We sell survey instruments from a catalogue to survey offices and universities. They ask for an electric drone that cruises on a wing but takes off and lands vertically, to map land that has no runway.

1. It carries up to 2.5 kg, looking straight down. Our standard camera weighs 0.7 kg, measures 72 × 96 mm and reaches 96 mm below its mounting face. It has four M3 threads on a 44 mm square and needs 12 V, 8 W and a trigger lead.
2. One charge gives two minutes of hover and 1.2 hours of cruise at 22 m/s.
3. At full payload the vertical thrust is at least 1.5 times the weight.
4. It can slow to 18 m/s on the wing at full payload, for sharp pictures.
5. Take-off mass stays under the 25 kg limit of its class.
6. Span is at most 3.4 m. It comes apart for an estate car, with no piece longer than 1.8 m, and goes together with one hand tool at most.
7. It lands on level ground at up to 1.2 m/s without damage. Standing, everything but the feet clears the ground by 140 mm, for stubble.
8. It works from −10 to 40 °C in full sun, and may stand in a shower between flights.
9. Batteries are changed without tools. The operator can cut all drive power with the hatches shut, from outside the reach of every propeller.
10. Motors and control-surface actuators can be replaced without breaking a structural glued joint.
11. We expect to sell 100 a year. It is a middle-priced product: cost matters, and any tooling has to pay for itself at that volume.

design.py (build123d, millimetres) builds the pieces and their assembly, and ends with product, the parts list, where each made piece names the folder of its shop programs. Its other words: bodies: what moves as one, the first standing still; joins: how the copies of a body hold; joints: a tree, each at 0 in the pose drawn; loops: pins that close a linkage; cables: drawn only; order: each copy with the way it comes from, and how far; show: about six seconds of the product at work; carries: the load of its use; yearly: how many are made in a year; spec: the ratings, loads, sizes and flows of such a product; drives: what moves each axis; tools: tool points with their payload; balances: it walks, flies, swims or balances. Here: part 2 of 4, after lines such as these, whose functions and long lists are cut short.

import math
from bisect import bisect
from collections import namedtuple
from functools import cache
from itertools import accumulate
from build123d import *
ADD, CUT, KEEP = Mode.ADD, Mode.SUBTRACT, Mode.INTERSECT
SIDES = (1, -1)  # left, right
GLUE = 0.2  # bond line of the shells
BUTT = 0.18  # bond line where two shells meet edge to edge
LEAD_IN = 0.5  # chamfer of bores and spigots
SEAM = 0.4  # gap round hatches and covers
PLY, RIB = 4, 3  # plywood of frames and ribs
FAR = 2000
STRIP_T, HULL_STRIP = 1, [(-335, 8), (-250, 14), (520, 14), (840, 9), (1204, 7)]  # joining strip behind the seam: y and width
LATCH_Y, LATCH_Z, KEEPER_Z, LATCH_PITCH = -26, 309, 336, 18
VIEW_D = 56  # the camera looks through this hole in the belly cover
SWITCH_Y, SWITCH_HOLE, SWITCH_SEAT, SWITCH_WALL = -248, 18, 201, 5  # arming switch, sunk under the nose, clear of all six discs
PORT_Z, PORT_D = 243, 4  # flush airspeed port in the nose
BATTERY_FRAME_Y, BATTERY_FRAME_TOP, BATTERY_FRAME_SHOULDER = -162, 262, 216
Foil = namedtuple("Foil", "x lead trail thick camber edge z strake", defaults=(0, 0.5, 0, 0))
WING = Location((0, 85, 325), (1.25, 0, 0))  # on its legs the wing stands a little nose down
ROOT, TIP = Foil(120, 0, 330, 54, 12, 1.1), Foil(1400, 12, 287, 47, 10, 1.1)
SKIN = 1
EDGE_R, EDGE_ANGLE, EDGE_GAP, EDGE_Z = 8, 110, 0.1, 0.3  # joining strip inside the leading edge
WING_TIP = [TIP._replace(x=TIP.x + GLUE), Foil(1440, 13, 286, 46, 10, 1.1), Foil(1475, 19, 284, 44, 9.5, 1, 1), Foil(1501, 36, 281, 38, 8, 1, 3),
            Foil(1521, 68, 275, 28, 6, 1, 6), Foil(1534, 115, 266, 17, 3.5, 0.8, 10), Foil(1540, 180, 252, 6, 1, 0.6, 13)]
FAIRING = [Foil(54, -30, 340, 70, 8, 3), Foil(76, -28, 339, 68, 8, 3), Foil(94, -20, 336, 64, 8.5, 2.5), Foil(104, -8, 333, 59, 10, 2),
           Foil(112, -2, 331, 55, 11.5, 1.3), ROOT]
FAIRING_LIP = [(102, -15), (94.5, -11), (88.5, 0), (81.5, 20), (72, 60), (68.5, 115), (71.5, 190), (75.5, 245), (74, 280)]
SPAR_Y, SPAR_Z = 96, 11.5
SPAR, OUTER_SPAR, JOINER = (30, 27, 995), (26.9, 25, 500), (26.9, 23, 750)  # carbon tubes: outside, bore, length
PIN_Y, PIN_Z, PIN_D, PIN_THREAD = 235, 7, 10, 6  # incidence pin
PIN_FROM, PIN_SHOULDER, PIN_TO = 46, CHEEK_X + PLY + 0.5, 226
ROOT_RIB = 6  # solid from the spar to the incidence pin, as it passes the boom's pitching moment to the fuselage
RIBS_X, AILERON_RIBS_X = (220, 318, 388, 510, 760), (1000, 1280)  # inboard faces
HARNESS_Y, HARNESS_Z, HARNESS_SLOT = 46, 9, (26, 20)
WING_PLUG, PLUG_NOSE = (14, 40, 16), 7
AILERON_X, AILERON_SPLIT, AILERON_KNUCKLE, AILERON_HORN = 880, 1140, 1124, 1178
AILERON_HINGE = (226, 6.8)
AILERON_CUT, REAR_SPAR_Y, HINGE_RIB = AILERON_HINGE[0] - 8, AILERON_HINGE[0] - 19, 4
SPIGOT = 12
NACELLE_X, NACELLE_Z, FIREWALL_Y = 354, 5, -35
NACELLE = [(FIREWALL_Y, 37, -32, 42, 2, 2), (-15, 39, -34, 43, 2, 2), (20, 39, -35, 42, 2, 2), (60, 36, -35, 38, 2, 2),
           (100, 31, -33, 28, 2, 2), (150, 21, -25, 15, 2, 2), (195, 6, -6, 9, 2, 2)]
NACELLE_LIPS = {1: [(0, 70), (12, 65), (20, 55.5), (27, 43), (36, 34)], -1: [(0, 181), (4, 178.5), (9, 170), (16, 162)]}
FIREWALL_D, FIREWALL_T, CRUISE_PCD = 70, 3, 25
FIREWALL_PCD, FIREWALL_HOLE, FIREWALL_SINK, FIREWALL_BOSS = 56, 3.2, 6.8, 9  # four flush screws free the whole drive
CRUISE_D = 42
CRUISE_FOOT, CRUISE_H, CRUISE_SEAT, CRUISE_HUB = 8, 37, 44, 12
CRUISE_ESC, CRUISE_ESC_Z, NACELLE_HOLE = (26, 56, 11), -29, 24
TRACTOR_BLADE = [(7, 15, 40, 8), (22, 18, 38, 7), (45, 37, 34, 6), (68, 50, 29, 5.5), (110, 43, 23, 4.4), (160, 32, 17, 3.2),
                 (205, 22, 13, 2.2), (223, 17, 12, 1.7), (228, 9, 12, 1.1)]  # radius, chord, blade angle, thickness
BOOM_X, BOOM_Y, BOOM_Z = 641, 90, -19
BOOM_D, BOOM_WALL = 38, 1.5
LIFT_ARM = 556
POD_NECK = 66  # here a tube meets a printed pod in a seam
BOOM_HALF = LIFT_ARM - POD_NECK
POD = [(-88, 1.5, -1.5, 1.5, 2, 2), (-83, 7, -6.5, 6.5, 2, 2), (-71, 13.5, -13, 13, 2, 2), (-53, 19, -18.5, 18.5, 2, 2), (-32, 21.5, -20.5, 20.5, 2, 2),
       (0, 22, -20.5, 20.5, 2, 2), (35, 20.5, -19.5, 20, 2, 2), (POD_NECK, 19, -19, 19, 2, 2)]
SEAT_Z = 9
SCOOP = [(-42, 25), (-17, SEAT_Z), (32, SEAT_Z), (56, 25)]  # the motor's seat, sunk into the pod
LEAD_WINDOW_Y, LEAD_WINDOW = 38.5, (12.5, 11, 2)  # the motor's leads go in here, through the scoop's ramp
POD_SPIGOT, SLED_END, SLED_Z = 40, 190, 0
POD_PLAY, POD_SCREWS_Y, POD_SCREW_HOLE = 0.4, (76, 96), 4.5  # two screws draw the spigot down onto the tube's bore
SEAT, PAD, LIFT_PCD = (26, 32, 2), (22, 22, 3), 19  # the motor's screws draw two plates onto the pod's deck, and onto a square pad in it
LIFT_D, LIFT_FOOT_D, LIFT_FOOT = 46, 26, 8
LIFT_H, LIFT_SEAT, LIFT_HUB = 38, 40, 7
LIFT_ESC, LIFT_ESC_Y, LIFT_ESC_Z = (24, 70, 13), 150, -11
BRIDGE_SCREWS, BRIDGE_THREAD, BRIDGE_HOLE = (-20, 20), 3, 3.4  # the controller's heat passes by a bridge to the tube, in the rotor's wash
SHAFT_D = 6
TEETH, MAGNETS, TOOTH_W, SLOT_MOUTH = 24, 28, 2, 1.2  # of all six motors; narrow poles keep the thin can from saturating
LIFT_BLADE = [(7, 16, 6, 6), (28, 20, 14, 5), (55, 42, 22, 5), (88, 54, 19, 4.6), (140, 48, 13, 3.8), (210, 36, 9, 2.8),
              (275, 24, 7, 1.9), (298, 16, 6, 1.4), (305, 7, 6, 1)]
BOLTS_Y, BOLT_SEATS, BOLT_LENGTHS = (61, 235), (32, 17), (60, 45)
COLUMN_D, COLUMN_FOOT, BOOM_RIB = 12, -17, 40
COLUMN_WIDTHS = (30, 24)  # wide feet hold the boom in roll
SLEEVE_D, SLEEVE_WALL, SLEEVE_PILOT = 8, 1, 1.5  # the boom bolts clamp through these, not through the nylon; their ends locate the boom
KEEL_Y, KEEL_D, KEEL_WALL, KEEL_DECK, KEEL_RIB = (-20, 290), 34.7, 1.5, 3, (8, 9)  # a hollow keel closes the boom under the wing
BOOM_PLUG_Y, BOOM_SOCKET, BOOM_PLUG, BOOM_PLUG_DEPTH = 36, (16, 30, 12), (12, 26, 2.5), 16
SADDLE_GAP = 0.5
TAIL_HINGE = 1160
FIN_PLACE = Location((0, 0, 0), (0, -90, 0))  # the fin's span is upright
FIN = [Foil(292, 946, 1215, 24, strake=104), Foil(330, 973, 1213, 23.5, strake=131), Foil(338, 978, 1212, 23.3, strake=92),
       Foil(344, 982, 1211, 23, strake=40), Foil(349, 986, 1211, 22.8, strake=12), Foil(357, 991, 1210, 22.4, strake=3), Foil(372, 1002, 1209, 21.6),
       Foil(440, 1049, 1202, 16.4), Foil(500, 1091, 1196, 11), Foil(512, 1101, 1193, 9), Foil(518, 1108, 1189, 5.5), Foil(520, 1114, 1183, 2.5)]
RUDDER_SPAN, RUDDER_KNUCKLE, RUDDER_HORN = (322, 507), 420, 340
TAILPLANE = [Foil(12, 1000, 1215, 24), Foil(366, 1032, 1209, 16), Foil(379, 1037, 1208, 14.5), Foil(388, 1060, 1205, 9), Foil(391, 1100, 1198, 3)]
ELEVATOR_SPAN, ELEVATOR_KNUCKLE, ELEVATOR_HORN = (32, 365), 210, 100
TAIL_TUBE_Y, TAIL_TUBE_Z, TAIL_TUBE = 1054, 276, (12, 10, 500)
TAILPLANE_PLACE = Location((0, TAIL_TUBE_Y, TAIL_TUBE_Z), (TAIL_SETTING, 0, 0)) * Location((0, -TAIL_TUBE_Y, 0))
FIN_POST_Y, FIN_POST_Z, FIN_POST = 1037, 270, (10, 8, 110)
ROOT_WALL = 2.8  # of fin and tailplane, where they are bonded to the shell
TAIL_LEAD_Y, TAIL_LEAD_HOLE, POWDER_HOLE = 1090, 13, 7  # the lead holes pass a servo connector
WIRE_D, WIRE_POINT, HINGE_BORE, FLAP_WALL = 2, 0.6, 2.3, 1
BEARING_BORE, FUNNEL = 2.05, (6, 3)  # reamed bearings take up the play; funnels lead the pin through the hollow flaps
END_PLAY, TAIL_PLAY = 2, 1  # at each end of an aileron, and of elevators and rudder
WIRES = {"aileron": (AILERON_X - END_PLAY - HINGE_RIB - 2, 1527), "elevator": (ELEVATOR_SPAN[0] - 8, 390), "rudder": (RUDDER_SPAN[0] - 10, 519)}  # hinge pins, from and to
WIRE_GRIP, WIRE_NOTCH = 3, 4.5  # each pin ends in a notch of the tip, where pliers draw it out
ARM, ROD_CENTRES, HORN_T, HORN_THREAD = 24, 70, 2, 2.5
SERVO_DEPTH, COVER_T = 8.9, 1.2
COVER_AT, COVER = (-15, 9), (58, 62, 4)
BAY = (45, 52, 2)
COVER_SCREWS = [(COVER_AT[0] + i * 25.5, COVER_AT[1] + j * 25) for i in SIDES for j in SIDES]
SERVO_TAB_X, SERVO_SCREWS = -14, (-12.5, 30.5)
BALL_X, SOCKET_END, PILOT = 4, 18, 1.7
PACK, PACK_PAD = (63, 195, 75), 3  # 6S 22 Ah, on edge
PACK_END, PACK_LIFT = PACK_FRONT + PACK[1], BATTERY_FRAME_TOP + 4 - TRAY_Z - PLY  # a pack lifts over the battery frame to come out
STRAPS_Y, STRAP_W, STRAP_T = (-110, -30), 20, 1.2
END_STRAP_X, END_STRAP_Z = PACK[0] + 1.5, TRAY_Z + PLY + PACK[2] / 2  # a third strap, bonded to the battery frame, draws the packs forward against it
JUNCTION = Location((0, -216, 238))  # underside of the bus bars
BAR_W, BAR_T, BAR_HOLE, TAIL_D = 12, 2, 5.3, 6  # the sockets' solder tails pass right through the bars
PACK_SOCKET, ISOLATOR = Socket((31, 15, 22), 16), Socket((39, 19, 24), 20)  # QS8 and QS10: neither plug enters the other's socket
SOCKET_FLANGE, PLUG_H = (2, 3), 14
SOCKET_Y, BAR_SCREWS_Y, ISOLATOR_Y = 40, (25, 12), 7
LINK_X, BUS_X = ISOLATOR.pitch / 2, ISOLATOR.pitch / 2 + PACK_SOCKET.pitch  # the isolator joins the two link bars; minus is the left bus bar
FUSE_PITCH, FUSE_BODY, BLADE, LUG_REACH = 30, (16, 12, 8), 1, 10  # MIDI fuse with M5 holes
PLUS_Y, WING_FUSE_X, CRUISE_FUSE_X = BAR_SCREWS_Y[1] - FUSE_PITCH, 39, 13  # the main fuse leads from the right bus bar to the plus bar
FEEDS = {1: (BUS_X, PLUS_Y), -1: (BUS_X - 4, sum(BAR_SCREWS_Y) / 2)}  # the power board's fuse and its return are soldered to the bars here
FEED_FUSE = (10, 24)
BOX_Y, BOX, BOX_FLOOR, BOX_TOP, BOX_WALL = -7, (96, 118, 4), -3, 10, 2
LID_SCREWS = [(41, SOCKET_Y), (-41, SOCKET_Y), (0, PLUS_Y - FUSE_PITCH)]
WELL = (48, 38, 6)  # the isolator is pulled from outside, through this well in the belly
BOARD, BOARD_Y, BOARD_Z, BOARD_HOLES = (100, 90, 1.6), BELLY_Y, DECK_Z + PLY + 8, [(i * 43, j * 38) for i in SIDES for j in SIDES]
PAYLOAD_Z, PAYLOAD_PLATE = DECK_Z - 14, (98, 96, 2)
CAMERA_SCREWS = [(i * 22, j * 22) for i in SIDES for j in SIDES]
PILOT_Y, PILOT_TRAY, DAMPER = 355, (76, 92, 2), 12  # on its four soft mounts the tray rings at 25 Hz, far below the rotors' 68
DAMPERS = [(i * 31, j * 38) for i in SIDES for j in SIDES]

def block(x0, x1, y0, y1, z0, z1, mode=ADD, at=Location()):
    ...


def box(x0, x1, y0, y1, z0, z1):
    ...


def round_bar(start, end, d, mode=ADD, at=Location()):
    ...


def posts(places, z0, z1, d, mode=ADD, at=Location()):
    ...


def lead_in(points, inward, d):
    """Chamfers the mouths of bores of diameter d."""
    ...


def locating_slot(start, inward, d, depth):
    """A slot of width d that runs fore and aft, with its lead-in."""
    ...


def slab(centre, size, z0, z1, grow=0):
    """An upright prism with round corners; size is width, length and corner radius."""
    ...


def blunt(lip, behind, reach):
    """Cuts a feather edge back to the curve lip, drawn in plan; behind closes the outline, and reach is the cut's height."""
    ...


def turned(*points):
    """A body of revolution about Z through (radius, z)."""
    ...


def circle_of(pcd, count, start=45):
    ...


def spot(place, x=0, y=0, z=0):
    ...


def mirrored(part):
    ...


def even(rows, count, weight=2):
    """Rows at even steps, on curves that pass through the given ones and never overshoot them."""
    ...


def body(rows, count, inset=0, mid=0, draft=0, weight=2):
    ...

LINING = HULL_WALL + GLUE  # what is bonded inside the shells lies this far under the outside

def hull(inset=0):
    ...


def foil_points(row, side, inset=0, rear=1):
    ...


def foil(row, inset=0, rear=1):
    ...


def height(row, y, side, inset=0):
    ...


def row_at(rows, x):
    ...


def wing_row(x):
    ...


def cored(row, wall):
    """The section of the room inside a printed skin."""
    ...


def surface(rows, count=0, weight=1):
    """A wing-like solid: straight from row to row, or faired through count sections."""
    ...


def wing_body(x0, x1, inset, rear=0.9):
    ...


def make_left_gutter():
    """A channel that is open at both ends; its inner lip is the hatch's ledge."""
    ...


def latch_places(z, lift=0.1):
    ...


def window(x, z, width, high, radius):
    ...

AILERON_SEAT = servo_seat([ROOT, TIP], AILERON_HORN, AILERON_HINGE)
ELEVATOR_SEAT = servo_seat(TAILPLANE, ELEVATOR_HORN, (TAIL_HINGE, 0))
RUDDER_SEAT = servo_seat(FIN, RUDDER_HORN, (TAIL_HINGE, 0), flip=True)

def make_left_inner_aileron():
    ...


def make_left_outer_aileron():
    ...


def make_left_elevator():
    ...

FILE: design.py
def stabiliser(outside, room_rows, rows, span, knuckle, seat, ribs, place, wire_end):
    """A hollow fin or tailplane half with the cove and knuckle of its flap and the bay of its servo."""
    x0, x1 = span[0] - TAIL_PLAY, span[1] + TAIL_PLAY
    r0, r1 = (height(row_at(rows, x), TAIL_HINGE, 1) + 0.5 for x in span)
    with BuildPart() as room:
        add(surface([cored(row, FLAP_WALL) for row in room_rows]))
        block(0, ribs[0] + 0.8, 900, FAR, -50, 50, CUT)
        add(surface([cored(row_at(room_rows, x), ROOT_WALL) for x in (room_rows[0].x, ribs[0] + 0.4)]))
        block(0, FAR, TAIL_HINGE - r0 - 1.5, FAR, -50, 50, CUT)
        add([box(x, x + 1.6, 900, FAR, -50, 50) for x in ribs], mode=CUT)
        add(slab(COVER_AT, COVER, -20, -1.7, 1.5).moved(seat), mode=CUT)
    with BuildPart() as cove:
        add(Solid.make_cone(r0, r1, x1 - x0, Plane((x0, TAIL_HINGE, 0), z_dir=(1, 0, 0))))
        block(x0, x1, TAIL_HINGE - 3, FAR, -50, 50)
        block(knuckle - 2, knuckle + 2, TAIL_HINGE - 12, TAIL_HINGE, -2.9, 2.9, CUT)
        round_bar((knuckle - 2, TAIL_HINGE, 0), (knuckle + 2, TAIL_HINGE, 0), 5.8, CUT)
    with BuildPart() as part:
        add(outside)
        add(room.part, mode=CUT)
        add(cove.part, mode=CUT)
        add(hull(-GLUE).moved(place.inverse()), mode=CUT)
        round_bar((0, TAIL_HINGE, 0), (wire_end, TAIL_HINGE, 0), BEARING_BORE, CUT)
        round_bar((x0, TAIL_HINGE, 0), (x1, TAIL_HINGE, 0), HINGE_BORE, CUT)
        lead_in([(x, TAIL_HINGE, 0) for x in (x0, knuckle + 2)], (-1, 0, 0), BEARING_BORE)
        block(wire_end - WIRE_GRIP, FAR, TAIL_HINGE - WIRE_NOTCH / 2, TAIL_HINGE + WIRE_NOTCH / 2, -20, 20, CUT)
        add(slab(COVER_AT, COVER, -20, COVER_T - SERVO_DEPTH, 0.3).moved(seat), mode=CUT)
        add(slab(COVER_AT, BAY, -20, -1.5).moved(seat), mode=CUT)
        posts(COVER_SCREWS, -20, -1.5, PILOT, CUT, seat)
        for x in ribs:
            y = max(TAIL_LEAD_Y, row_at(rows, x).lead + 40)
            round_bar((x - 1, y, 0), (x + 3, y, 0), TAIL_LEAD_HOLE if x == ribs[0] else POWDER_HOLE, CUT)
    return part.part


def make_fin():
    with BuildPart() as part:
        add(stabiliser(surface(FIN, 36), [FIN[0]._replace(x=285), FIN[6], FIN[7], FIN[8]], FIN, RUDDER_SPAN, RUDDER_KNUCKLE, RUDDER_SEAT[0], (324, 386, 440),
                       FIN_PLACE, WIRES["rudder"][1]))
        top = FIN_POST_Z + FIN_POST[2]
        round_bar((top - 8, FIN_POST_Y, 0), (top + 7, FIN_POST_Y, 0), FIN_POST[0] + 3)  # socket of the post
        round_bar((FIN_POST_Z, FIN_POST_Y, 0), (top + 0.5, FIN_POST_Y, 0), FIN_POST[0] + GLUE, CUT)
    return part.part


@cache
def make_left_tailplane():
    with BuildPart() as part:
        outside = [surface(TAILPLANE[:2]), surface(TAILPLANE[1:], 9)]
        add(stabiliser(outside, [TAILPLANE[0]._replace(x=5), *TAILPLANE[1:3]], TAILPLANE, ELEVATOR_SPAN, ELEVATOR_KNUCKLE, ELEVATOR_SEAT[0],
                       (36, 140, 240), TAILPLANE_PLACE, WIRES["elevator"][1]))
        round_bar((0, TAIL_TUBE_Y, 0), (TAIL_TUBE[2] / 2, TAIL_TUBE_Y, 0), TAIL_TUBE[0] + GLUE, CUT)
    return part.part


def make_horn():
    with BuildPart() as part:
        with BuildSketch(Plane.YZ) as outline:
            Polygon((-3, 3), (-3, -1.5), (1, -6), (1, -14), (-4, -ARM + 3), (-4, -ARM - 4), (4, -ARM - 4), (4, -ARM + 2), (14, -5), (14, 2), align=None)
            fillet(outline.vertices().group_by(Axis.Y)[0], 3.5)
            Circle(HINGE_BORE / 2, mode=CUT)
            with Locations((0, -ARM)):
                Circle(HORN_THREAD / 2, mode=CUT)  # tapped M2.5
        extrude(amount=HORN_T / 2, both=True)
    return part.part


def hinge_wire(name):
    with BuildPart() as part:
        round_bar((0, 0, 0), (WIRES[name][1] - WIRES[name][0], 0, 0), WIRE_D)
        chamfer(part.edges().filter_by(GeomType.CIRCLE), WIRE_POINT)
    return part.part


def make_aileron_wire():
    return hinge_wire("aileron")


def make_elevator_wire():
    return hinge_wire("elevator")


def make_rudder_wire():
    return hinge_wire("rudder")


@cache
def make_left_servo_cover():
    inside = COVER_T - SERVO_DEPTH
    with BuildPart() as part:
        add(slab(COVER_AT, COVER, -SERVO_DEPTH, inside))
        for y in SERVO_SCREWS:
            block(SERVO_TAB_X - 8, SERVO_TAB_X, y - 3.3, y + 3.3, inside, 4)
            round_bar((SERVO_TAB_X - 8, y, 0), (SERVO_TAB_X, y, 0), PILOT, CUT)
        add(slab((0, 0), (3.6, 22, 1.5), -20, 0), mode=CUT)
        posts(COVER_SCREWS, -20, 0, 2.4, CUT)
    return part.part


def make_servo_frame():
    inside = COVER_T - SERVO_DEPTH
    with BuildPart() as part:
        add(slab((0, 0), COVER, inside, inside + 1.2, 5))
        add(slab((0, 0), COVER, inside, -1.7))
        add(slab((0, 0), BAY, -20, 0), mode=CUT)
        posts([(x - COVER_AT[0], y - COVER_AT[1]) for x, y in COVER_SCREWS], -20, 0, PILOT, CUT)
    return part.part


# ================================================================ wing
def skin_points(row, side, inset):
    points = foil_points(row, side, inset)
    points[0] += Vector(0, 0, side * BUTT / 2)
    return points


SKIN_SPAN = (ROOT.x + GLUE, TIP.x)
BOLT_HOLE, COLUMN_WINDOWS = 10.5, [(width + 0.6, COLUMN_D + 0.6, 4.3) for width in COLUMN_WIDTHS]
SERVO_WINDOW_AT = spot(AILERON_SEAT[0], *COVER_AT, -SERVO_DEPTH + COVER_T / 2)[:2]
SOCKET_WINDOW = (BOOM_SOCKET[0] + 2, BOOM_SOCKET[1] + 2, 2)


def wing_skin(side):
    outlines = []
    for x in SKIN_SPAN:
        outer, inner = (Edge.make_spline(skin_points(wing_row(x), side, inset)[::order], parameters=list(range(21))) for inset, order in ((0, 1), (SKIN, -1)))
        outlines.append(Wire([outer, Edge.make_line(outer @ 1, inner @ 0), inner, Edge.make_line(inner @ 1, outer @ 0)]))
    with BuildPart() as part:
        add(Solid.make_loft(outlines, ruled=True))
        add(slab((AILERON_X - END_PLAY + 400, AILERON_CUT + 100), (800, 200, 2), -50, 50), mode=CUT)
        if side > 0:
            posts([(BOOM_X, y) for y in BOLTS_Y], -50, 50, BOLT_HOLE, CUT)
        else:
            add([slab((BOOM_X, y), size, -50, 50) for y, size in zip(BOLTS_Y, COLUMN_WINDOWS)], mode=CUT)
            add(slab(SERVO_WINDOW_AT, COVER, -50, 50, SEAM), mode=CUT)
            add(slab((BOOM_X, BOOM_PLUG_Y), SOCKET_WINDOW, -50, 50), mode=CUT)
            posts([(NACELLE_X, HARNESS_Y)], -50, 50, NACELLE_HOLE, CUT)
    return part.part


@cache
def make_left_upper_skin():
    return wing_skin(1)


@cache
def make_left_lower_skin():
    return wing_skin(-1)


EDGE_SPAN = (ROOT.x + ROOT_RIB + 1, TIP.x - SPIGOT - 1)
EDGE_ENDS = [Vector(x, wing_row(x).lead + SKIN + EDGE_GAP + EDGE_R, EDGE_Z) for x in EDGE_SPAN]  # of the strip's axis
EDGE_LENGTH = (EDGE_ENDS[1] - EDGE_ENDS[0]).length
EDGE_PLACE = Location(Plane((EDGE_ENDS[0] + EDGE_ENDS[1]) / 2, EDGE_ENDS[1] - EDGE_ENDS[0]))


def make_edge_strip():
    """It laps both skins, and the upper one slides home over it."""
    with BuildPart() as part:
        with BuildSketch(Plane.YZ):
            with BuildLine():
                outer, inner = (CenterArc((0, 0), r, 180 - EDGE_ANGLE / 2, EDGE_ANGLE) for r in (EDGE_R, EDGE_R - STRIP_T))
                Line(outer @ 0, inner @ 0)
                Line(outer @ 1, inner @ 1)
            make_face()
        extrude(amount=EDGE_LENGTH / 2, both=True)
    return part.part


def rib_outline(x, thick, rear=0.88):
    """The inside of the skins at a rib's outboard face, drawn in the YZ plane; behind the edge strip its nose is cut off."""
    row = wing_row(x + thick)
    with BuildSketch() as outline:
        add(Plane.YZ.to_local_coords(Face(foil(row._replace(x=0), SKIN + GLUE, rear))))
        if x > EDGE_SPAN[0]:
            window(row.lead + SKIN + EDGE_GAP + GLUE + EDGE_R - (EDGE_R - STRIP_T) * math.cos(math.radians(EDGE_ANGLE / 2)) - 10, 0, 20, 40, 1)
    return outline.sketch


def rib(x, thick=RIB, end=None, ear=False):
    row = wing_row(x)
    with BuildPart() as part:
        with BuildSketch(Plane.YZ):
            add(rib_outline(x, thick))
            if end:
                window(end + 100, 0, 200, 200, 1)
            with Locations((SPAR_Y, SPAR_Z)):
                Circle((SPAR[0] if x < ROOT.x + SPAR[2] else OUTER_SPAR[0]) / 2 + 0.1, mode=CUT)
            if x == ROOT.x:
                with Locations((HARNESS_Y, HARNESS_Z)):
                    Rectangle(WING_PLUG[1] + GLUE, WING_PLUG[2] + GLUE, mode=CUT)
            else:
                window(HARNESS_Y, HARNESS_Z, *HARNESS_SLOT, 7)
                upper, lower = (height(row, 190, side) for side in SIDES)
                window(158, (upper + lower) / 2 + 0.5, 68, upper - lower - 14, 8)
            if x < PIN_TO:
                with Locations((PIN_Y, PIN_Z)):
                    Circle(PIN_D / 2 + 0.1, mode=CUT)
            if ear:
                with Locations(AILERON_HINGE):
                    Circle(2.9)
                    Polygon((0, 2.9), (-20, 5), (-20, -5), (0, -2.9), align=None)
            if x > AILERON_X - 10 and (ear or not end):
                with Locations(AILERON_HINGE):
                    Circle(BEARING_BORE / 2, mode=CUT)
        extrude(amount=thick)
        if thick == HINGE_RIB:
            for face, inward in ((0, 1), (thick, -1)):
                lead_in([(face, *AILERON_HINGE)], (inward, 0, 0), BEARING_BORE)
    return part.part


def make_root_rib():
    return rib(ROOT.x, ROOT_RIB)


def make_pin_rib():
    return rib(RIBS_X[0])


def make_inner_nacelle_rib():
    return rib(RIBS_X[1])


def make_outer_nacelle_rib():
    return rib(RIBS_X[2])


def make_inner_rib():
    return rib(RIBS_X[3])


def make_middle_rib():
    return rib(RIBS_X[4])


def make_aileron_rib():
    return rib(AILERON_RIBS_X[0], end=REAR_SPAR_Y)


def make_outer_rib():
    return rib(AILERON_RIBS_X[1], end=REAR_SPAR_Y)


HINGE_RIBS_X = (AILERON_X - END_PLAY - HINGE_RIB, AILERON_KNUCKLE - HINGE_RIB / 2)


def make_hinge_rib():
    return rib(HINGE_RIBS_X[0], HINGE_RIB)


def make_knuckle_rib():
    return rib(HINGE_RIBS_X[1], HINGE_RIB, end=REAR_SPAR_Y + RIB, ear=True)


REAR_SPARS = [(HINGE_RIBS_X[0] + HINGE_RIB, HINGE_RIBS_X[1]), (HINGE_RIBS_X[1] + HINGE_RIB, TIP.x - SPIGOT - 1)]


def rear_spar(x0, x1):
    corners = [(x, height(wing_row(x), REAR_SPAR_Y + RIB, side, SKIN + GLUE)) for x, side in ((x0, -1), (x1, -1), (x1, 1), (x0, 1))]
    with BuildPart() as part:
        with BuildSketch(Plane.XZ):
            Polygon(*corners, align=None)
        extrude(amount=RIB / 2, both=True)
    return part.part


def make_inner_rear_spar():
    return rear_spar(*REAR_SPARS[0])


def make_outer_rear_spar():
    return rear_spar(*REAR_SPARS[1])


def make_boom_rib():
    """The hard point above a boom: two walls, solid from bolt to bolt, the spar's sleeve, two bolt columns and the socket's seat."""
    half, bolts = BOOM_RIB / 2, [(0, y) for y in BOLTS_Y]
    with BuildPart() as frame:
        block(-half, half, 0, 330, -30, 50)
        add([box(2.5 - half, half - 2.5, y0, y1, -30, 50) for y0, y1 in ((16, BOLTS_Y[0] - 2), (BOLTS_Y[0] + 2, SPAR_Y - 2), (SPAR_Y + 2, BOLTS_Y[1] - 2), (BOLTS_Y[1] + 2, 330))], mode=CUT)
        round_bar((-half, SPAR_Y, SPAR_Z), (half, SPAR_Y, SPAR_Z), SPAR[0] + 6)
        posts(bolts, -30, 50, COLUMN_D + 2)
        block(-half, half, 15, BOLTS_Y[0], -30, COLUMN_FOOT + BOOM_SOCKET[2] - 2)
    with BuildPart() as part:
        with BuildSketch(Plane.YZ):
            add(rib_outline(BOOM_X - half, BOOM_RIB))
            window(HARNESS_Y - 3, HARNESS_Z + 2, *HARNESS_SLOT, 7)
        extrude(amount=half, both=True)
        add(frame.part, mode=KEEP)
        add([slab(bolt, size, COLUMN_FOOT, height(wing_row(BOOM_X), bolt[1], -1) + 5, -0.3) for bolt, size in zip(bolts, COLUMN_WINDOWS)])
        round_bar((-half, SPAR_Y, SPAR_Z), (half, SPAR_Y, SPAR_Z), SPAR[0] + GLUE, CUT)
        for s in SIDES:
            lead_in([(s * half, SPAR_Y, SPAR_Z)], (-s, 0, 0), SPAR[0] + GLUE)
        posts(bolts, -30, 50, SLEEVE_D + GLUE, CUT)
        for bolt, seat in zip(bolts, BOLT_SEATS):
            posts([bolt], seat - 0.5, 50, 9.5, CUT)
        add(slab((0, BOOM_PLUG_Y), (*BOOM_SOCKET[:2], 0.5), -30, 0, 0.1), mode=CUT)
    return part.part


def make_front_sleeve():
    return ring(SLEEVE_D - 2 * SLEEVE_WALL, SLEEVE_D, COLUMN_FOOT - SLEEVE_PILOT, BOLT_SEATS[0])


def make_rear_sleeve():
    return ring(SLEEVE_D - 2 * SLEEVE_WALL, SLEEVE_D, COLUMN_FOOT - SLEEVE_PILOT, BOLT_SEATS[1])


@cache
def make_left_wing_tip():
    (y, z), notch = AILERON_HINGE, WIRES["aileron"][1] - WIRE_GRIP
    with BuildPart() as room:
        rows = [Foil(*row) for row in even(WING_TIP, 14, 1)]
        add(Solid.make_loft([foil(cored(row, wall)) for row, wall in zip([rows[0]._replace(x=TIP.x + 2), *rows[1:10]], (1.2, 1.2, 1.2, 1.2, 1.2, 1.3, 1.5, 1.8, 2.2, 2.8))]))
        round_bar((TIP.x, y, z), (TIP.x + 10, y, z), 10, CUT)
        block(notch - 10, FAR, y - 4, y + 4, -30, 30, CUT)
    with BuildPart() as spigot:  # bonded inside the skins
        add(wing_body(TIP.x - SPIGOT, TIP.x + 1, SKIN + GLUE + 0.05, 0.7))
        add(wing_body(TIP.x - SPIGOT - 1, TIP.x + 2, SKIN + GLUE + 1.5, 0.694), mode=CUT)
    with BuildPart() as part:
        add(surface(WING_TIP, 14))
        add(room.part, mode=CUT)
        add(spigot.part)
        round_bar((TIP.x, SPAR_Y, SPAR_Z), (TIP.x + 4, SPAR_Y, SPAR_Z), OUTER_SPAR[0] + GLUE, CUT)
        round_bar((TIP.x, 160, 9), (TIP.x + 4, 160, 9), 22, CUT)
        round_bar((TIP.x, y, z), (notch, y, z), BEARING_BORE, CUT)
        round_bar((TIP.x + 10, y, z), (notch, y, z), HINGE_BORE, CUT)
        add(Solid.make_cone(1, 3.8, 5, Plane((TIP.x + 5.2, y, z), z_dir=(1, 0, 0))), mode=CUT)  # funnel for the pin
        block(notch, FAR, y - WIRE_NOTCH / 2, y + WIRE_NOTCH / 2, -30, z + WIRE_NOTCH / 2, CUT)
    return part.part


@cache
def make_left_fairing():
    x = ROOT.x
    with BuildPart() as room:
        add(Solid.make_loft([foil(cored(Foil(*row), 2)._replace(x=row[0] - 2.5)) for row in even(FAIRING, 12, 1)]))
        round_bar((0, SPAR_Y, SPAR_Z), (x, SPAR_Y, SPAR_Z), JOINER[0] + 7, CUT)
        round_bar((0, PIN_Y, PIN_Z), (x, PIN_Y, PIN_Z), PIN_D + 7, CUT)
    with BuildPart() as part:
        add(surface(FAIRING, 12))
        add(room.part, mode=CUT)
        add(hull(-GLUE).moved(WING.inverse()), mode=CUT)
        blunt(FAIRING_LIP, [(0, FAIRING_LIP[-1][1]), (0, -50), (FAIRING_LIP[0][0], -50)], 50)
        round_bar((0, SPAR_Y, SPAR_Z), (x, SPAR_Y, SPAR_Z), JOINER[0] + GLUE, CUT)
        lead_in([(x, SPAR_Y, SPAR_Z)], (-1, 0, 0), JOINER[0] + GLUE)
        locating_slot((x, PIN_Y, PIN_Z), (-1, 0, 0), PIN_D + 0.3, x)
        block(x - 6, x, HARNESS_Y - WING_PLUG[1] / 2 - 0.1, HARNESS_Y + WING_PLUG[1] / 2 + 0.1, HARNESS_Z - WING_PLUG[2] / 2 - 0.1, HARNESS_Z + WING_PLUG[2] / 2 + 0.1, CUT)
    return part.part


PIN_RELIEF = (2.5, 4.6)  # width and diameter of the thread's run-out


def make_incidence_pin():
    length, shoulder, r, m = PIN_TO - PIN_FROM, PIN_SHOULDER - PIN_FROM, PIN_D / 2, PIN_THREAD / 2
    relief = shoulder - PIN_RELIEF[0]
    with BuildPart() as part:
        add(turned((0, 0), (m - 0.7, 0), (m, 0.7), (m, relief), (PIN_RELIEF[1] / 2, relief), (PIN_RELIEF[1] / 2, shoulder), (r - 1, shoulder), (r, shoulder + 1),
                   (r, length - 0.5), (r - 0.5, length), (0, length)))
    return part.part


@cache
def make_left_nacelle():
    shift, face = Location((-NACELLE_X, 0, 0)), Location((0, FIREWALL_Y, NACELLE_Z), (90, 0, 0))
    wing = lambda inset: wing_body(NACELLE_X - 60, NACELLE_X + 60, inset).moved(shift)
    with BuildPart() as room:
        add(body(NACELLE, 14, 1.5, NACELLE_Z))
        block(-50, 50, FIREWALL_Y + FIREWALL_T + 2, 130, -50, 50, KEEP)
        add(wing(-1.6), mode=CUT)
        block(-CRUISE_ESC[0] / 2, CRUISE_ESC[0] / 2, 0, CRUISE_ESC[1], -50, CRUISE_ESC_Z, CUT)
        posts([(0, 0)], -6, 0, FIREWALL_D - 5, at=face)
        for turn in range(45, 360, 90):
            block((FIREWALL_PCD - FIREWALL_BOSS) / 2, 50, -FIREWALL_BOSS / 2, FIREWALL_BOSS / 2, -FIREWALL_T - 8, 1, CUT, face * Rotation(0, 0, turn))
    with BuildPart() as part:
        add(body(NACELLE, 14, 0, NACELLE_Z))
        add(wing(-0.15), mode=CUT)
        add(room.part, mode=CUT)
        for side, half in NACELLE_LIPS.items():
            blunt([(-x, y) for x, y in half[:0:-1]] + half, [(s * half[-1][0], 200) for s in SIDES], side * 50)
        posts([(0, 0)], -FIREWALL_T, 0, FIREWALL_D + SEAM, CUT, face)
        lead_in([face.position], (0, 1, 0), FIREWALL_D + SEAM)
        posts(circle_of(FIREWALL_PCD, 4), -FIREWALL_T - 9, 0, 4, CUT, face)
        lead_in([spot(face, x, y, -FIREWALL_T) for x, y in circle_of(FIREWALL_PCD, 4)], (0, 1, 0), 4)
        block(-14, 14, -3, CRUISE_ESC[1] + 4, -20, 2, CUT)
        add(slab((0, 92), (18, 30, 6), -50, -24), mode=CUT)  # cooling air leaves here
    return part.part


def make_firewall():
    with BuildPart() as part:
        with BuildSketch():
            Circle(FIREWALL_D / 2)
            Circle(5, mode=CUT)
            with Locations(*circle_of(CRUISE_PCD, 4)):
                Circle(1.7, mode=CUT)
            with Locations((0, -15.5)):
                SlotOverall(11, 4.5, mode=CUT)  # motor leads
            with Locations((0, -25.5)):
                SlotOverall(20, 6, mode=CUT)  # cooling air enters under the motor
        extrude(amount=-FIREWALL_T)
        with Locations(*circle_of(FIREWALL_PCD, 4)):
            CounterSinkHole(FIREWALL_HOLE / 2, FIREWALL_SINK / 2, FIREWALL_T, 90)
    return part.part


# ================================================================ booms
def saddle_points():
    """The cut in the top of a boom that takes the wing, as y and z from the boom's middle."""
    row = wing_row(BOOM_X - BOOM_D / 2)
    return [(p.Y - BOOM_Y, p.Z - BOOM_Z) for p in foil_points(row, -1, -SADDLE_GAP)]


def saddle_profile():
    points = saddle_points()
    with BuildSketch(Plane.YZ) as profile:
        with BuildLine():
            under = Spline(*points, tangents=[(0, -1), (Vector(points[-1]) - Vector(points[-2])).normalized()])
            run_out = JernArc(under @ 1, under % 1, 10, 60)
            Polyline(run_out @ 1, ((run_out @ 1).X, BOOM_D), (points[0][0], BOOM_D), under @ 0)
        make_face()
    return profile.sketch


POD_HOLES = [(0, end * (LIFT_ARM - y)) for end in SIDES for y in POD_SCREWS_Y]
BRIDGE_HOLES = [(0, end * (LIFT_ARM - LIFT_ESC_Y - y)) for end in SIDES for y in BRIDGE_SCREWS]
POD_INSERT_Z = BOOM_WALL - BOOM_D / 2 + 0.3


def make_boom_tube():
    with BuildPart() as part:
        with BuildSketch(Plane.XZ):
            Circle(BOOM_D / 2)
            Circle(BOOM_D / 2 - BOOM_WALL, mode=CUT)
        extrude(amount=BOOM_HALF, both=True)
        extrude(saddle_profile(), amount=BOOM_D, both=True, mode=CUT)
        posts(POD_HOLES, -BOOM_D, 0, POD_SCREW_HOLE, CUT)
        posts(BRIDGE_HOLES, -BOOM_D, 0, BRIDGE_HOLE, CUT)
    return part.part


KEEL_TOP, KEEL_THREAD, KEEL_PILOT = COLUMN_FOOT - BOOM_Z, 5, SLEEVE_D + 0.2
KEEL_WINDOW = (BOOM_PLUG[0] + 2 * GLUE, BOOM_PLUG[1] + 2 * GLUE, BOOM_PLUG[2] + GLUE)


def keel_section():
    """A D that lies in the tube's bore; the rib under its deck takes the threads, and the leads pass below."""
    with BuildSketch() as room:
        Circle(KEEL_D / 2 - KEEL_WALL)
        with Locations((0, KEEL_TOP - KEEL_DECK)):
            Rectangle(KEEL_D, KEEL_D, align=(Align.CENTER, Align.MAX), mode=KEEP)
        with Locations((0, KEEL_TOP)):
            Rectangle(*KEEL_RIB, align=(Align.CENTER, Align.MAX), mode=CUT)
        fillet(room.vertices().filter_by(lambda corner: abs(corner.X) > 1), 1.5)
    with BuildSketch() as section:
        Circle(KEEL_D / 2)
        with Locations((0, KEEL_TOP)):
            Rectangle(KEEL_D, KEEL_D, align=(Align.CENTER, Align.MAX), mode=KEEP)
        fillet(section.vertices().group_by(Axis.Y)[-1], 0.5)
        add(room.sketch, mode=CUT)
    return section.sketch

def make_boom_keel():
    """With the cut tube it bears full thrust at 40 MPa; y is the wing's."""
    bolts = [(0, y) for y in BOLTS_Y]
    with BuildPart() as part:
        with BuildSketch(Plane.XZ.offset(-KEEL_Y[1])):
            add(keel_section())
        extrude(amount=KEEL_Y[1] - KEEL_Y[0])
        posts(bolts, KEEL_TOP - KEEL_RIB[1], KEEL_TOP, KEEL_THREAD, CUT)  # tapped M5
        posts(bolts[:1], KEEL_TOP - SLEEVE_PILOT, KEEL_TOP, KEEL_PILOT, CUT)
        lead_in([(*bolts[0], KEEL_TOP)], (0, 0, -1), KEEL_PILOT)
        locating_slot((*bolts[1], KEEL_TOP), (0, 0, -1), KEEL_PILOT, SLEEVE_PILOT)
        add(slab((0, BOOM_PLUG_Y), KEEL_WINDOW, KEEL_TOP - KEEL_RIB[1], KEEL_TOP), mode=CUT)
    return part.part


def bridge_section():
    with BuildSketch() as section:
        Circle(BOOM_D / 2 - BOOM_WALL)
        with Locations((0, LIFT_ESC_Z)):
            Rectangle(LIFT_ESC[0], BOOM_D, align=(Align.CENTER, Align.MAX), mode=KEEP)
        fillet(section.vertices().filter_by(lambda corner: abs(corner.X) > 1), 0.5)
    return section.sketch


def make_heat_bridge():
    """Screws draw it onto the tube's bore, on heat paste; 20 W then warm the controller by 25 K."""
    with BuildPart() as part:
        with BuildSketch(Plane.XZ):
            add(bridge_section())
        extrude(amount=LIFT_ESC[1] / 2, both=True)
        posts([(0, y) for y in BRIDGE_SCREWS], -BOOM_D, 0, BRIDGE_THREAD, CUT)  # tapped M3
    return part.part


def scoop(drop=0):
    with BuildSketch(Plane.YZ) as profile:
        Polygon(*((y, z - drop) for y, z in SCOOP), align=None)
        fillet(profile.vertices().group_by(Axis.Y)[0], 14)
    return profile.sketch


def make_motor_pod():
    bore, deck, screws = BOOM_D - 2 * BOOM_WALL - POD_PLAY, SEAT_Z - SEAT[2] - PAD[2], [(0, y) for y in POD_SCREWS_Y]
    low = Location((0, 0, -POD_PLAY / 2))
    with BuildPart() as room:
        add(body(POD[1:], 14, 2.2))
        block(-30, 30, -75, POD_NECK - 8, -30, 30, KEEP)
        extrude(scoop(2.5), amount=30, both=True, mode=CUT)
        block(-30, 30, -SEAT[1] / 2 - 1, SEAT[1] / 2 + 1, deck, 30, CUT)
    with BuildPart() as part:
        add(body(POD, 16))
        extrude(scoop(), amount=30, both=True, mode=CUT)
        add(turned((0, POD_NECK - 1), (bore / 2, POD_NECK - 1), (bore / 2, SLED_END - LEAD_IN), (bore / 2 - LEAD_IN, SLED_END), (0, SLED_END)).rotate(Axis.X, -90).moved(low))
        block(-30, 30, POD_NECK + POD_SPIGOT, SLED_END, SLED_Z, 30, CUT)
        add(room.part, mode=CUT)
        round_bar((0, POD_NECK - 10, 0), (0, SLED_END, 0), bore - 5, CUT, low)
        add(slab((0, LIFT_ESC_Y), (*LIFT_ESC[:2], 0.1), -30, 30, GLUE), mode=CUT)
        posts(screws, POD_INSERT_Z + 1, POD_INSERT_Z + 6.5, 10)
        posts(screws, -30, 0, 5, CUT)
        posts(circle_of(LIFT_PCD, 4), -30, 0, 6.5, CUT)  # the key reaches the motor's screws here, and water drains
        add([slab((0, 0), (*PAD[:2], 2), 0, 30, GLUE), slab((0, 0), (*SEAT[:2], 5), SEAT_Z - SEAT[2], 30, GLUE)], mode=CUT)
        add(slab((0, LEAD_WINDOW_Y), LEAD_WINDOW, 0, 30), mode=CUT)
    return part.part


def make_motor_seat():
    with BuildPart() as part:
        add(plate(SEAT, circle_of(LIFT_PCD, 4)))
        posts([(0, 0)], 0, SEAT[2], 8, CUT)
    return part.part


def make_motor_pad():
    with BuildPart() as part:
        add(plate(PAD, circle_of(LIFT_PCD, 4), corner=2))
        posts([(0, 0)], 0, PAD[2], 8, CUT)
    return part.part


# ================================================================ supply and avionics
SOCKETS = [(s * (LINK_X + BUS_X) / 2, SOCKET_Y) for s in SIDES]
PLUS_SCREWS = [(-BUS_X, PLUS_Y), *((s * x, PLUS_Y) for x in (WING_FUSE_X, CRUISE_FUSE_X) for s in SIDES)]
FUSE_SCREWS = [(x, y - FUSE_PITCH) for x, y in PLUS_SCREWS[1:]]
BAR_SCREWS = [*((s * LINK_X, BAR_SCREWS_Y[0]) for s in SIDES), *((s * BUS_X, y) for s in SIDES for y in BAR_SCREWS_Y), *PLUS_SCREWS]
FUSES = [Location((x, y + FUSE_PITCH / 2, BAR_T), (0, 0, 90)) for x, y in PLUS_SCREWS[:1] + FUSE_SCREWS]  # main, two wings, two tractors
LUGS = [*(Location((BUS_X, y, BAR_T), (0, 0, -30)) for y in BAR_SCREWS_Y),  # left and right: returns, wings, tractors
        *(Location((x, y, BAR_T + BLADE), (0, 0, -90)) for x, y in FUSE_SCREWS)]
ISOLATOR_PLACE = Location((0, ISOLATOR_Y, 0), (180, 0, 0))


def stack(x, y):
    """The height of a bar screw's head: the bar, and the blade and the lug that lie on it."""
    return BAR_T + BLADE * (sum(math.dist((x, y), spot(fuse, e * FUSE_PITCH / 2)[:2]) < 1 for fuse in FUSES for e in SIDES)
                            + sum(math.dist((x, y), spot(lug)[:2]) < 1 for lug in LUGS))


def make_junction_box():
    """It stands on the isolator's well and on a web; their flange also carries the arming switch."""
    under, switch = BOX_FLOOR - BOX_WALL, Location((0, SWITCH_Y, SWITCH_SEAT)).position - JUNCTION.position
    web, well = PLUS_Y - FUSE_PITCH - 10, (0, ISOLATOR_Y)
    with BuildPart() as feet:
        block(-32, 32, web - 4, ISOLATOR_Y + WELL[1] / 2 + 8, -60, -20)
        add(hull(2 * LINING).moved(JUNCTION.inverse()), mode=CUT)
        add(slab(well, WELL, -60, under, 1.6))
        block(-30, 30, web - 1, web + 1, -60, under)
        posts([(0, switch.Y)], -60, switch.Z + SWITCH_WALL, SWITCH_HOLE + 4)
        add(hull(LINING).moved(JUNCTION.inverse()), mode=KEEP)
    with BuildPart() as part:
        add(slab((0, BOX_Y), BOX, under, BOX_TOP))
        add(slab((0, BOX_Y), BOX, BOX_FLOOR, BOX_TOP, -BOX_WALL), mode=CUT)
        add(feet.part)
        add(slab(well, WELL, -60, under), mode=CUT)
        add(slab(well, WELL, -8, under, 1))
        block(-BUS_X - BAR_W / 2, BUS_X + BAR_W / 2, SOCKET_Y + 5, BOX_Y + BOX[1] / 2, under, 0)  # it bears the bars as a plug is pushed home
        add(slab(well, (*ISOLATOR.size[:2], 1.5), -60, 0, 0.3), mode=CUT)
        posts([(0, switch.Y)], -60, switch.Z, SWITCH_HOLE, CUT)
        posts([(0, switch.Y)], -60, switch.Z + SWITCH_WALL, 12.4, CUT)
        for places, top, d in ((BAR_SCREWS, 0, 6), (FUSE_SCREWS, BAR_T, 6), (LID_SCREWS, BOX_TOP, 4)):
            posts(places, min(top - 8, under), top, d + 5)
            posts(places, top - 7, top, d, CUT)
            lead_in([(x, y, top) for x, y in places], (0, 0, -1), d)
    return part.part


def make_junction_lid():
    """Its collars hold the pack sockets down by their flanges."""
    width, thick, _ = PACK_SOCKET.size
    with BuildPart() as part:
        add(slab((0, BOX_Y), BOX, 0, BOX_WALL))
        for x, y in SOCKETS:
            block(x - width / 2 + 3, x + width / 2 - 3, y - thick / 2 - SOCKET_FLANGE[0], y + thick / 2 + SOCKET_FLANGE[0], BAR_T + SOCKET_FLANGE[1] - BOX_TOP, 0)
            add(slab((x, y), (width, thick, 1.5), -BOX_TOP, BOX_WALL, 0.3), mode=CUT)
        posts([spot(lug, LUG_REACH)[:2] for lug in LUGS], 0, BOX_WALL, 8.5, CUT)
        posts([FEEDS[1]], 0, BOX_WALL, FEED_FUSE[0] + 0.8, CUT)
        posts([*LID_SCREWS, FEEDS[-1]], 0, BOX_WALL, 3.4, CUT)
    return part.part


def bar(screws, tails):
    """A copper bar along Y, with holes for screws and for solder tails."""
    y0, y1 = min(screws + tails) - BAR_W / 2, max(screws + tails) + BAR_W / 2
    with BuildPart() as part:
        add(slab((0, (y0 + y1) / 2), (BAR_W, y1 - y0, 2), 0, BAR_T))
        posts([(0, y) for y in screws], 0, BAR_T, BAR_HOLE, CUT)
        posts([(0, y) for y in tails], 0, BAR_T, TAIL_D + 0.2, CUT)
    return part.part


def make_link_bar():
    return bar(BAR_SCREWS_Y[:1], (SOCKET_Y, ISOLATOR_Y))


def make_bus_bar():
    return bar(BAR_SCREWS_Y, (SOCKET_Y,))


def make_plus_bar():
    return bar([x for x, _ in PLUS_SCREWS], [FEEDS[1][0]])


def plate(size, holes, d=3.4, corner=5):
    with BuildPart() as part:
        with BuildSketch():
            RectangleRounded(*size[:2], corner)
            with Locations(*holes):
                Circle(d / 2, mode=CUT)
        extrude(amount=size[2])
    return part.part


def make_power_board():
    return plate(BOARD, BOARD_HOLES, 3.2, 3)


def make_autopilot_tray():
    return plate(PILOT_TRAY, DAMPERS)


def make_payload_plate():
    with BuildPart() as part:
        add(plate(PAYLOAD_PLATE, BOARD_HOLES + CAMERA_SCREWS))
        posts([(0, 0)], 0, PAYLOAD_PLATE[2], 40, CUT)
    return part.part


def make_right_upper_skin():
    return mirrored(make_left_upper_skin())


def make_right_lower_skin():
    return mirrored(make_left_lower_skin())


def make_right_wing_tip():
    return mirrored(make_left_wing_tip())


def make_right_fairing():
    return mirrored(make_left_fairing())


def make_right_gutter():
    return mirrored(make_left_gutter())


def make_right_nacelle():
    return mirrored(make_left_nacelle())


def make_right_inner_aileron():
    return mirrored(make_left_inner_aileron())


def make_right_outer_aileron():
    return mirrored(make_left_outer_aileron())


def make_right_tailplane():
    return mirrored(make_left_tailplane())


def make_right_elevator():
    return mirrored(make_left_elevator())


def make_right_servo_cover():
    return mirrored(make_left_servo_cover())


# ================================================================ bought units
def make_lift_motor():
    """Foot, bearing tube and the wound stator, of 0.2 laminations."""
    return stator(LIFT_FOOT_D, LIFT_FOOT, LIFT_D - 5, LIFT_H - 4, LIFT_PCD)


def make_lift_bell():
    return bell(LIFT_D, LIFT_FOOT, LIFT_H, LIFT_SEAT, LIFT_SEAT + LIFT_HUB + 13)


def make_cruise_motor():
    return stator(CRUISE_D - 2, CRUISE_FOOT, CRUISE_D - 5, CRUISE_H - 4, CRUISE_PCD)


def make_cruise_bell():
    return bell(CRUISE_D, CRUISE_FOOT, CRUISE_H, CRUISE_SEAT, CRUISE_SEAT + CRUISE_HUB + 10)


def stator(foot_d, foot, d, top, pcd):
    with BuildPart() as part:
        add(turned((4.5, 0), (foot_d / 2, 0), (foot_d / 2, foot - 1), (foot_d / 2 - 1, foot), (9, foot), (9, top), (SHAFT_D / 2 + 0.02, top),
                   (SHAFT_D / 2 + 0.02, top - 5), (5.5, top - 5), (5.5, 8), (SHAFT_D / 2 + 0.02, 8), (SHAFT_D / 2 + 0.02, 3), (4.5, 3)))
        with BuildSketch(Plane.XY.offset(foot + 2)):
            Circle(d / 2)
            Circle(d / 2 - 1.2, mode=CUT)
            with PolarLocations(d / 2, TEETH, 180 / TEETH):
                Rectangle(4, SLOT_MOUTH, mode=CUT)
            with PolarLocations((d / 2 + 7.5) / 2, TEETH):
                Rectangle(d / 2 - 9.3, TOOTH_W)
        extrude(amount=top - foot - 2)
        posts(circle_of(pcd, 4), 0, 6.5, 3, CUT)
    return part.part


def bell(d, foot, top, seat, end):
    r = d / 2
    with BuildPart() as part:
        add(turned((0, 1), (4, 1), (4, 2.9), (SHAFT_D / 2, 2.9), (SHAFT_D / 2, top - 3.9), (5, top - 3.9), (5, top - 2.5), (r - 1, top - 3.5), (r - 1, foot + 0.5),
                   (r, foot + 0.5), (r, top - 3.5), (r - 1, top - 2), (r - 6, top), (8, top), (8, seat), (SHAFT_D / 2, seat), (SHAFT_D / 2, end - 0.6), (SHAFT_D / 2 - 0.6, end), (0, end)))
        with BuildSketch(Plane.XY.offset(foot + 2)):
            with PolarLocations(r - 1.4, MAGNETS):
                Rectangle(1.6, r / 7)
        extrude(amount=top - foot - 6)
        posts(circle_of(r + 3, 6), top - 4, top, r / 3.2, CUT)
    return part.part


def propeller(blade, hub, turn):
    """Two twisted blades along X; they pull toward +Z when they turn anticlockwise (turn 1) or clockwise (-1)."""
    outlines = []
    for r, chord, angle, thick in even(blade, 22):
        section = foil(Foil(r, -0.42 * chord, 0.58 * chord, thick, thick / 4, 0.25, -thick / 4)).rotate(Axis.X, -angle)
        outlines.append(section.mirror(Plane.XZ) if turn > 0 else section)
    one = Solid.make_loft(outlines)
    with BuildPart() as part:
        Cylinder(11, hub)
        add([one, one.rotate(Axis.Z, 180)])
        Cylinder(SHAFT_D / 2 + 0.02, 2 * hub, mode=CUT)
    return part.part


def make_anticlockwise_rotor():
    return propeller(LIFT_BLADE, LIFT_HUB, 1)


def make_clockwise_rotor():
    return propeller(LIFT_BLADE, LIFT_HUB, -1)


def make_tractor_propeller():
    return propeller(TRACTOR_BLADE, CRUISE_HUB, 1)


def controller(size, fins):
    """Power board with two capacitors at the supply end (+Y); its heat leaves by fins on top, or by the plate that it stands on."""
    width, length, high = size
    with BuildPart() as part:
        block(-width / 2, width / 2, 0, length, 0, high - 4)
        for k in range(fins):
            x = (k - (fins - 1) / 2) * width / fins
            block(x - 0.6, x + 0.6, 2, length - 28, 0, high)
        for s in SIDES:
            round_bar((s * 7.5, length - 24, high - 4.5), (s * 7.5, length - 4, high - 4.5), 8.6)
    return part.part


def make_lift_controller():
    return controller(LIFT_ESC, 0)


def make_cruise_controller():
    return controller(CRUISE_ESC, 5)


def make_servo():
    with BuildPart() as part:
        block(-35, -5, -9, 27, -7.5, 7.5)
        fillet(part.edges().filter_by(Axis.X), 1.5)
        block(SERVO_TAB_X, SERVO_TAB_X + 2, -15.5, 33.5, -7.5, 7.5)
        round_bar((-6, 0, 0), (-3.5, 0, 0), 11)
        round_bar((-11, 0, 0), (0, 0, 0), 6.04, CUT)
        for y in SERVO_SCREWS:
            round_bar((SERVO_TAB_X, y, 0), (SERVO_TAB_X + 2, y, 0), 2.4, CUT)
    return part.part


def make_servo_arm():
    with BuildPart() as part:
        with BuildSketch(Plane.YZ):
            SlotCenterPoint((0, -ARM / 2), (0, 0), 7)
        extrude(amount=HORN_T / 2, both=True)
        round_bar((-3.4, 0, 0), (1, 0, 0), 9.5)
        round_bar((-10.9, 0, 0), (0, 0, 0), 6)  # 25-tooth spline
        round_bar((-1, 0, -ARM), (1, 0, -ARM), 2.5, CUT)
    return part.part


def make_link_ball():
    with BuildPart() as part:
        Sphere(2.75)
        Cylinder(2.1, 6)
        Cylinder(1.28, 6, mode=CUT)
    return part.part


def make_link_socket():
    with BuildPart() as part:
        Cylinder(4.5, 3.4)
        add(Solid.make_cone(1.6, 2.75, 5, Plane((0, 3.5, 0), z_dir=(0, 1, 0))))
        round_bar((0, 8.5, 0), (0, SOCKET_END, 0), 5.5)
        Sphere(2.78, mode=CUT)
        round_bar((0, 9, 0), (0, SOCKET_END, 0), 3, CUT)
    return part.part


def tube(size):
    with BuildPart() as part:
        Cylinder(size[0] / 2, size[2], align=(Align.CENTER, Align.CENTER, Align.MIN))
        chamfer(part.edges().filter_by(GeomType.CIRCLE), LEAD_IN)
        Cylinder(size[1] / 2, size[2], align=(Align.CENTER, Align.CENTER, Align.MIN), mode=CUT)
    return part.part


def brick(width, length, high, edge=1.5):
    with BuildPart() as part:
        Box(width, length, high, align=(Align.CENTER, Align.CENTER, Align.MIN))
        fillet(part.edges().filter_by(Axis.Z), edge)
    return part.part


def make_battery_pack():
    with BuildPart() as part:
        Box(*PACK, align=(Align.CENTER, Align.CENTER, Align.MIN))
        fillet(part.edges(), 4)
    return part.part


def make_battery_strap():
    width, high = 2 * PACK[0] + 0.5, PACK[2] + PLY
    with BuildPart() as part:
        with BuildSketch(Plane.XZ):
            with Locations((0, high / 2)):
                Rectangle(width + 2 * STRAP_T, high + 2 * STRAP_T)
                Rectangle(width, high, mode=CUT)
        extrude(amount=STRAP_W / 2, both=True)
        chamfer(part.edges().filter_by(Axis.Y).group_by(Axis.Z)[-1], 1)
    return part.part


def make_end_strap():
    length = PACK_END - BATTERY_FRAME_Y
    with BuildPart() as part:
        with BuildSketch():
            with Locations((0, length / 2)):
                RectangleRounded(2 * (END_STRAP_X + STRAP_T), length + 2 * STRAP_T, STRAP_T)
                Rectangle(2 * END_STRAP_X, length, mode=CUT)
        extrude(amount=STRAP_W / 2, both=True)
    return part.part


def power_socket(kind):
    (width, thick, high), pins = kind.size, [(s * kind.pitch / 2, 0) for s in SIDES]
    with BuildPart() as part:
        add(brick(*kind.size))
        block(2 - width / 2, width / 2 - 2, -thick / 2 - SOCKET_FLANGE[0], thick / 2 + SOCKET_FLANGE[0], 0, SOCKET_FLANGE[1])
        add(keyed(width - 3, thick - 3, high - 12, high, 2.5), mode=CUT)
        posts(pins, 0, high - 2, kind.pitch / 2)
        posts(pins, -2 * BAR_T, 0, TAIL_D)
    return part.part


def power_plug(kind):
    width, thick, _ = kind.size
    with BuildPart() as part:
        add(brick(width, thick, PLUG_H))
        add(keyed(width - 3, thick - 3, -11.5, 0, 2.5))
        posts([(s * kind.pitch / 2, 0) for s in SIDES], -12, -1.5, kind.pitch / 2, CUT)
    return part.part


def keyed(width, length, z0, z1, key):
    """A plug's nose or a socket's mouth, with one corner cut off."""
    with BuildPart() as part:
        with BuildSketch(Plane.XY.offset(z0)) as outline:
            Rectangle(width, length)
            chamfer(outline.vertices().sort_by(Axis((0, 0, 0), (1, 1, 0)))[-1], key)
        extrude(amount=z1 - z0)
    return part.part


def make_isolator_plug():
    with BuildPart() as part:
        add(power_plug(ISOLATOR))
        block(-13, 13, -1.5, 1.5, PLUG_H, PLUG_H + 7)  # grip
    return part.part


def make_cable_lug():
    with BuildPart() as part:
        with BuildSketch():
            SlotCenterPoint((LUG_REACH / 2, 0), (0, 0), 10)
            Circle(BAR_HOLE / 2, mode=CUT)
        extrude(amount=BLADE)
        posts([(LUG_REACH, 0)], 0, 15, 7.5)
        posts([(LUG_REACH, 0)], 4, 15, 5.2, CUT)
    return part.part


def make_midi_fuse():
    with BuildPart() as part:
        add(plate((FUSE_PITCH + 11, FUSE_BODY[1], BLADE), [(s * FUSE_PITCH / 2, 0) for s in SIDES], BAR_HOLE, 3))
        with Locations((0, 0, BLADE / 2)):
            Box(*FUSE_BODY)
    return part.part


def make_feed_fuse():
    with BuildPart() as part:
        posts([(0, 0)], 0, FEED_FUSE[1], FEED_FUSE[0])
        chamfer(part.edges().sort_by(Axis.Z)[-1], 2)
        posts([(0, 0)], -2 * BAR_T, 0, TAIL_D)
    return part.part


def make_current_sensor():
    with BuildPart() as part:
        add(brick(24, 22, 10))
        posts([(0, 0)], 0, 10, 9, CUT)
    return part.part


def blind_nose(width, length):
    """The tapered, keyed nose of a blind-mate plug, toward +Z."""
    with BuildPart() as part:
        add(keyed(width - 0.2, length - 0.2, 0, PLUG_NOSE - 0.5, 5))
        chamfer(part.faces().sort_by(Axis.Z)[-1].edges(), 1.5)
    return part.part


def blind_socket(width, length, depth):
    """Its mouth lies at z = 0, and leads a nose in from 2.5 off."""
    with BuildPart() as part:
        add(brick(width, length, depth, 0.6))
        add(keyed(width - 4, length - 4, 0, PLUG_NOSE, 5), mode=CUT)
        chamfer(part.faces().sort_by(Axis.Z)[0].inner_wires()[0].edges(), 1)
    return part.part


def make_wing_socket():
    depth, width, high = WING_PLUG
    return blind_socket(high, width, depth)


def make_wing_plug():
    depth, width, high = WING_PLUG
    with BuildPart() as part:
        block(-high / 2, high / 2, -width / 2, width / 2, -depth, 0)
        block(-high / 2 - 2, high / 2 + 2, -width / 2 - 2, width / 2 + 2, -ROOT_RIB - 2, -ROOT_RIB)
        add(blind_nose(high - 4, width - 4))
    return part.part


def make_boom_socket():
    return blind_socket(*BOOM_SOCKET)


def make_boom_plug():
    with BuildPart() as part:
        add(slab((0, 0), BOOM_PLUG, -BOOM_PLUG_DEPTH, 0))
        add(blind_nose(*BOOM_PLUG[:2]))
    return part.part


def make_damper():
    """A hollow silicone bellows with a threaded bush in each end."""
    with BuildPart() as part:
        add(turned((1.5, 0), (4.5, 0), (4.5, 2.5), (7, 5), (7, DAMPER - 5), (4.5, DAMPER - 2.5), (4.5, DAMPER), (1.5, DAMPER), (1.5, DAMPER - 4.5),
                   (5.8, DAMPER - 5.3), (5.8, 5.3), (1.5, 4.5)))
    return part.part


def make_autopilot():
    with BuildPart() as part:
        add(brick(44, 84, 14, 4))
        block(-19, 19, -19, 19, 14, 26)
        add([box(x, x + 9, y, y + 4, 10, 14) for x in (-17, -4.5, 8) for y in (-38, -30, 26, 34)], mode=CUT)
    return part.part


def make_telemetry_radio():
    with BuildPart() as part:
        add(brick(52, 30, 13))
        round_bar((-26, 0, 6.5), (-34, 0, 6.5), 8)
        round_bar((-38, 0, 2.5), (-38, 0, 52), 8)
        round_bar((-30, 0, 6.5), (-38, 0, 6.5), 6)
    return part.part


def make_camera():
    with BuildPart() as part:
        add(brick(72, 96, 42, 6).moved(Location((0, 0, -42))))
        add(turned((0, -42), (31, -42), (31, -52), (29, -52), (29, -96), (25, -96), (23, -92), (0, -91)))
        posts(CAMERA_SCREWS, -8, 0, 3, CUT)
    return part.part


def make_camera_cap():
    """It closes the hole under the camera while the drone stands; its rim ends 2 below the lens."""
    r = VIEW_D / 2
    with BuildPart() as part:
        add(turned((0, -1.5), (r + 5, -1.5), (r + 5, 0), (r, 0), (r, 3.5), (r - 0.5, 4), (r - 1.5, 4), (r - 1.5, 0), (0, 0)))
        block(-12, 12, -1.5, 1.5, -9, -1.5)  # grip
    return part.part


def make_arming_switch():
    with BuildPart() as part:
        add(turned((0, -3), (4.5, -3), (4.5, -1.5), (7, -1.5), (7, 0), (6, 0), (6, 18), (0, 18)))
    return part.part


def make_switch_nut():
    return nut(12, 15, 2.5)


def make_nose_port():
    with BuildPart() as part:
        add(turned((0.8, 0), (PORT_D / 2, 0), (PORT_D / 2, 16), (1.5, 16), (1.5, 24), (0.8, 24)))
    return part.part


def make_bolt_latch():
    with BuildPart() as part:
        block(-5, 5, -15, 15, -8, 0)
        round_bar((0, -15, -4), (0, 13, -4), 3.1, CUT)
        block(-1.6, 1.6, -0.6, 12, -4, 0, CUT)
    return part.part


def make_latch_bolt():
    with BuildPart() as part:
        round_bar((0, -25, -4), (0, 3, -4), 3)
        round_bar((0, 1, -4), (0, 1, 11), 2.8)
    return part.part


def make_draw_latch():
    with BuildPart() as part:
        block(-4.4, 4.4, -13, 9, 0, 1)
        add(slab((0, 0), (LATCH_PITCH + 6, 7, 3), 0, 1))
        block(-4.4, 4.4, 3, 9, 0, 5.5)
        round_bar((-5, 6, 3.5), (5, 6, 3.5), 2.05, CUT)
        posts([(e * LATCH_PITCH / 2, 0) for e in SIDES], 0, 1, 2.4, CUT)
    return part.part


def make_latch_lever():
    """The lever with its wire bail, shut past centre."""
    hook = spot(latch_places(LATCH_Z)[0].inverse() * latch_places(KEEPER_Z)[0], 0, -1.2, 2.2)
    with BuildPart() as part:
        block(-5.4, 5.4, -17, 9, 5.7, 6.5)
        for s in SIDES:
            block(s * 4.6, s * 5.4, -13, 9, 1.1, 6.5)
            round_bar((s * 5.3, -4, 4.2), (s * 5.3, *hook[1:]), 1.5)
            add(Solid.make_sphere(0.85).moved(Location((s * 5.3, *hook[1:]))))
        round_bar((-5, 6, 3.5), (5, 6, 3.5), 2)
        round_bar((-5.3, *hook[1:]), (5.3, *hook[1:]), 1.5)
    return part.part
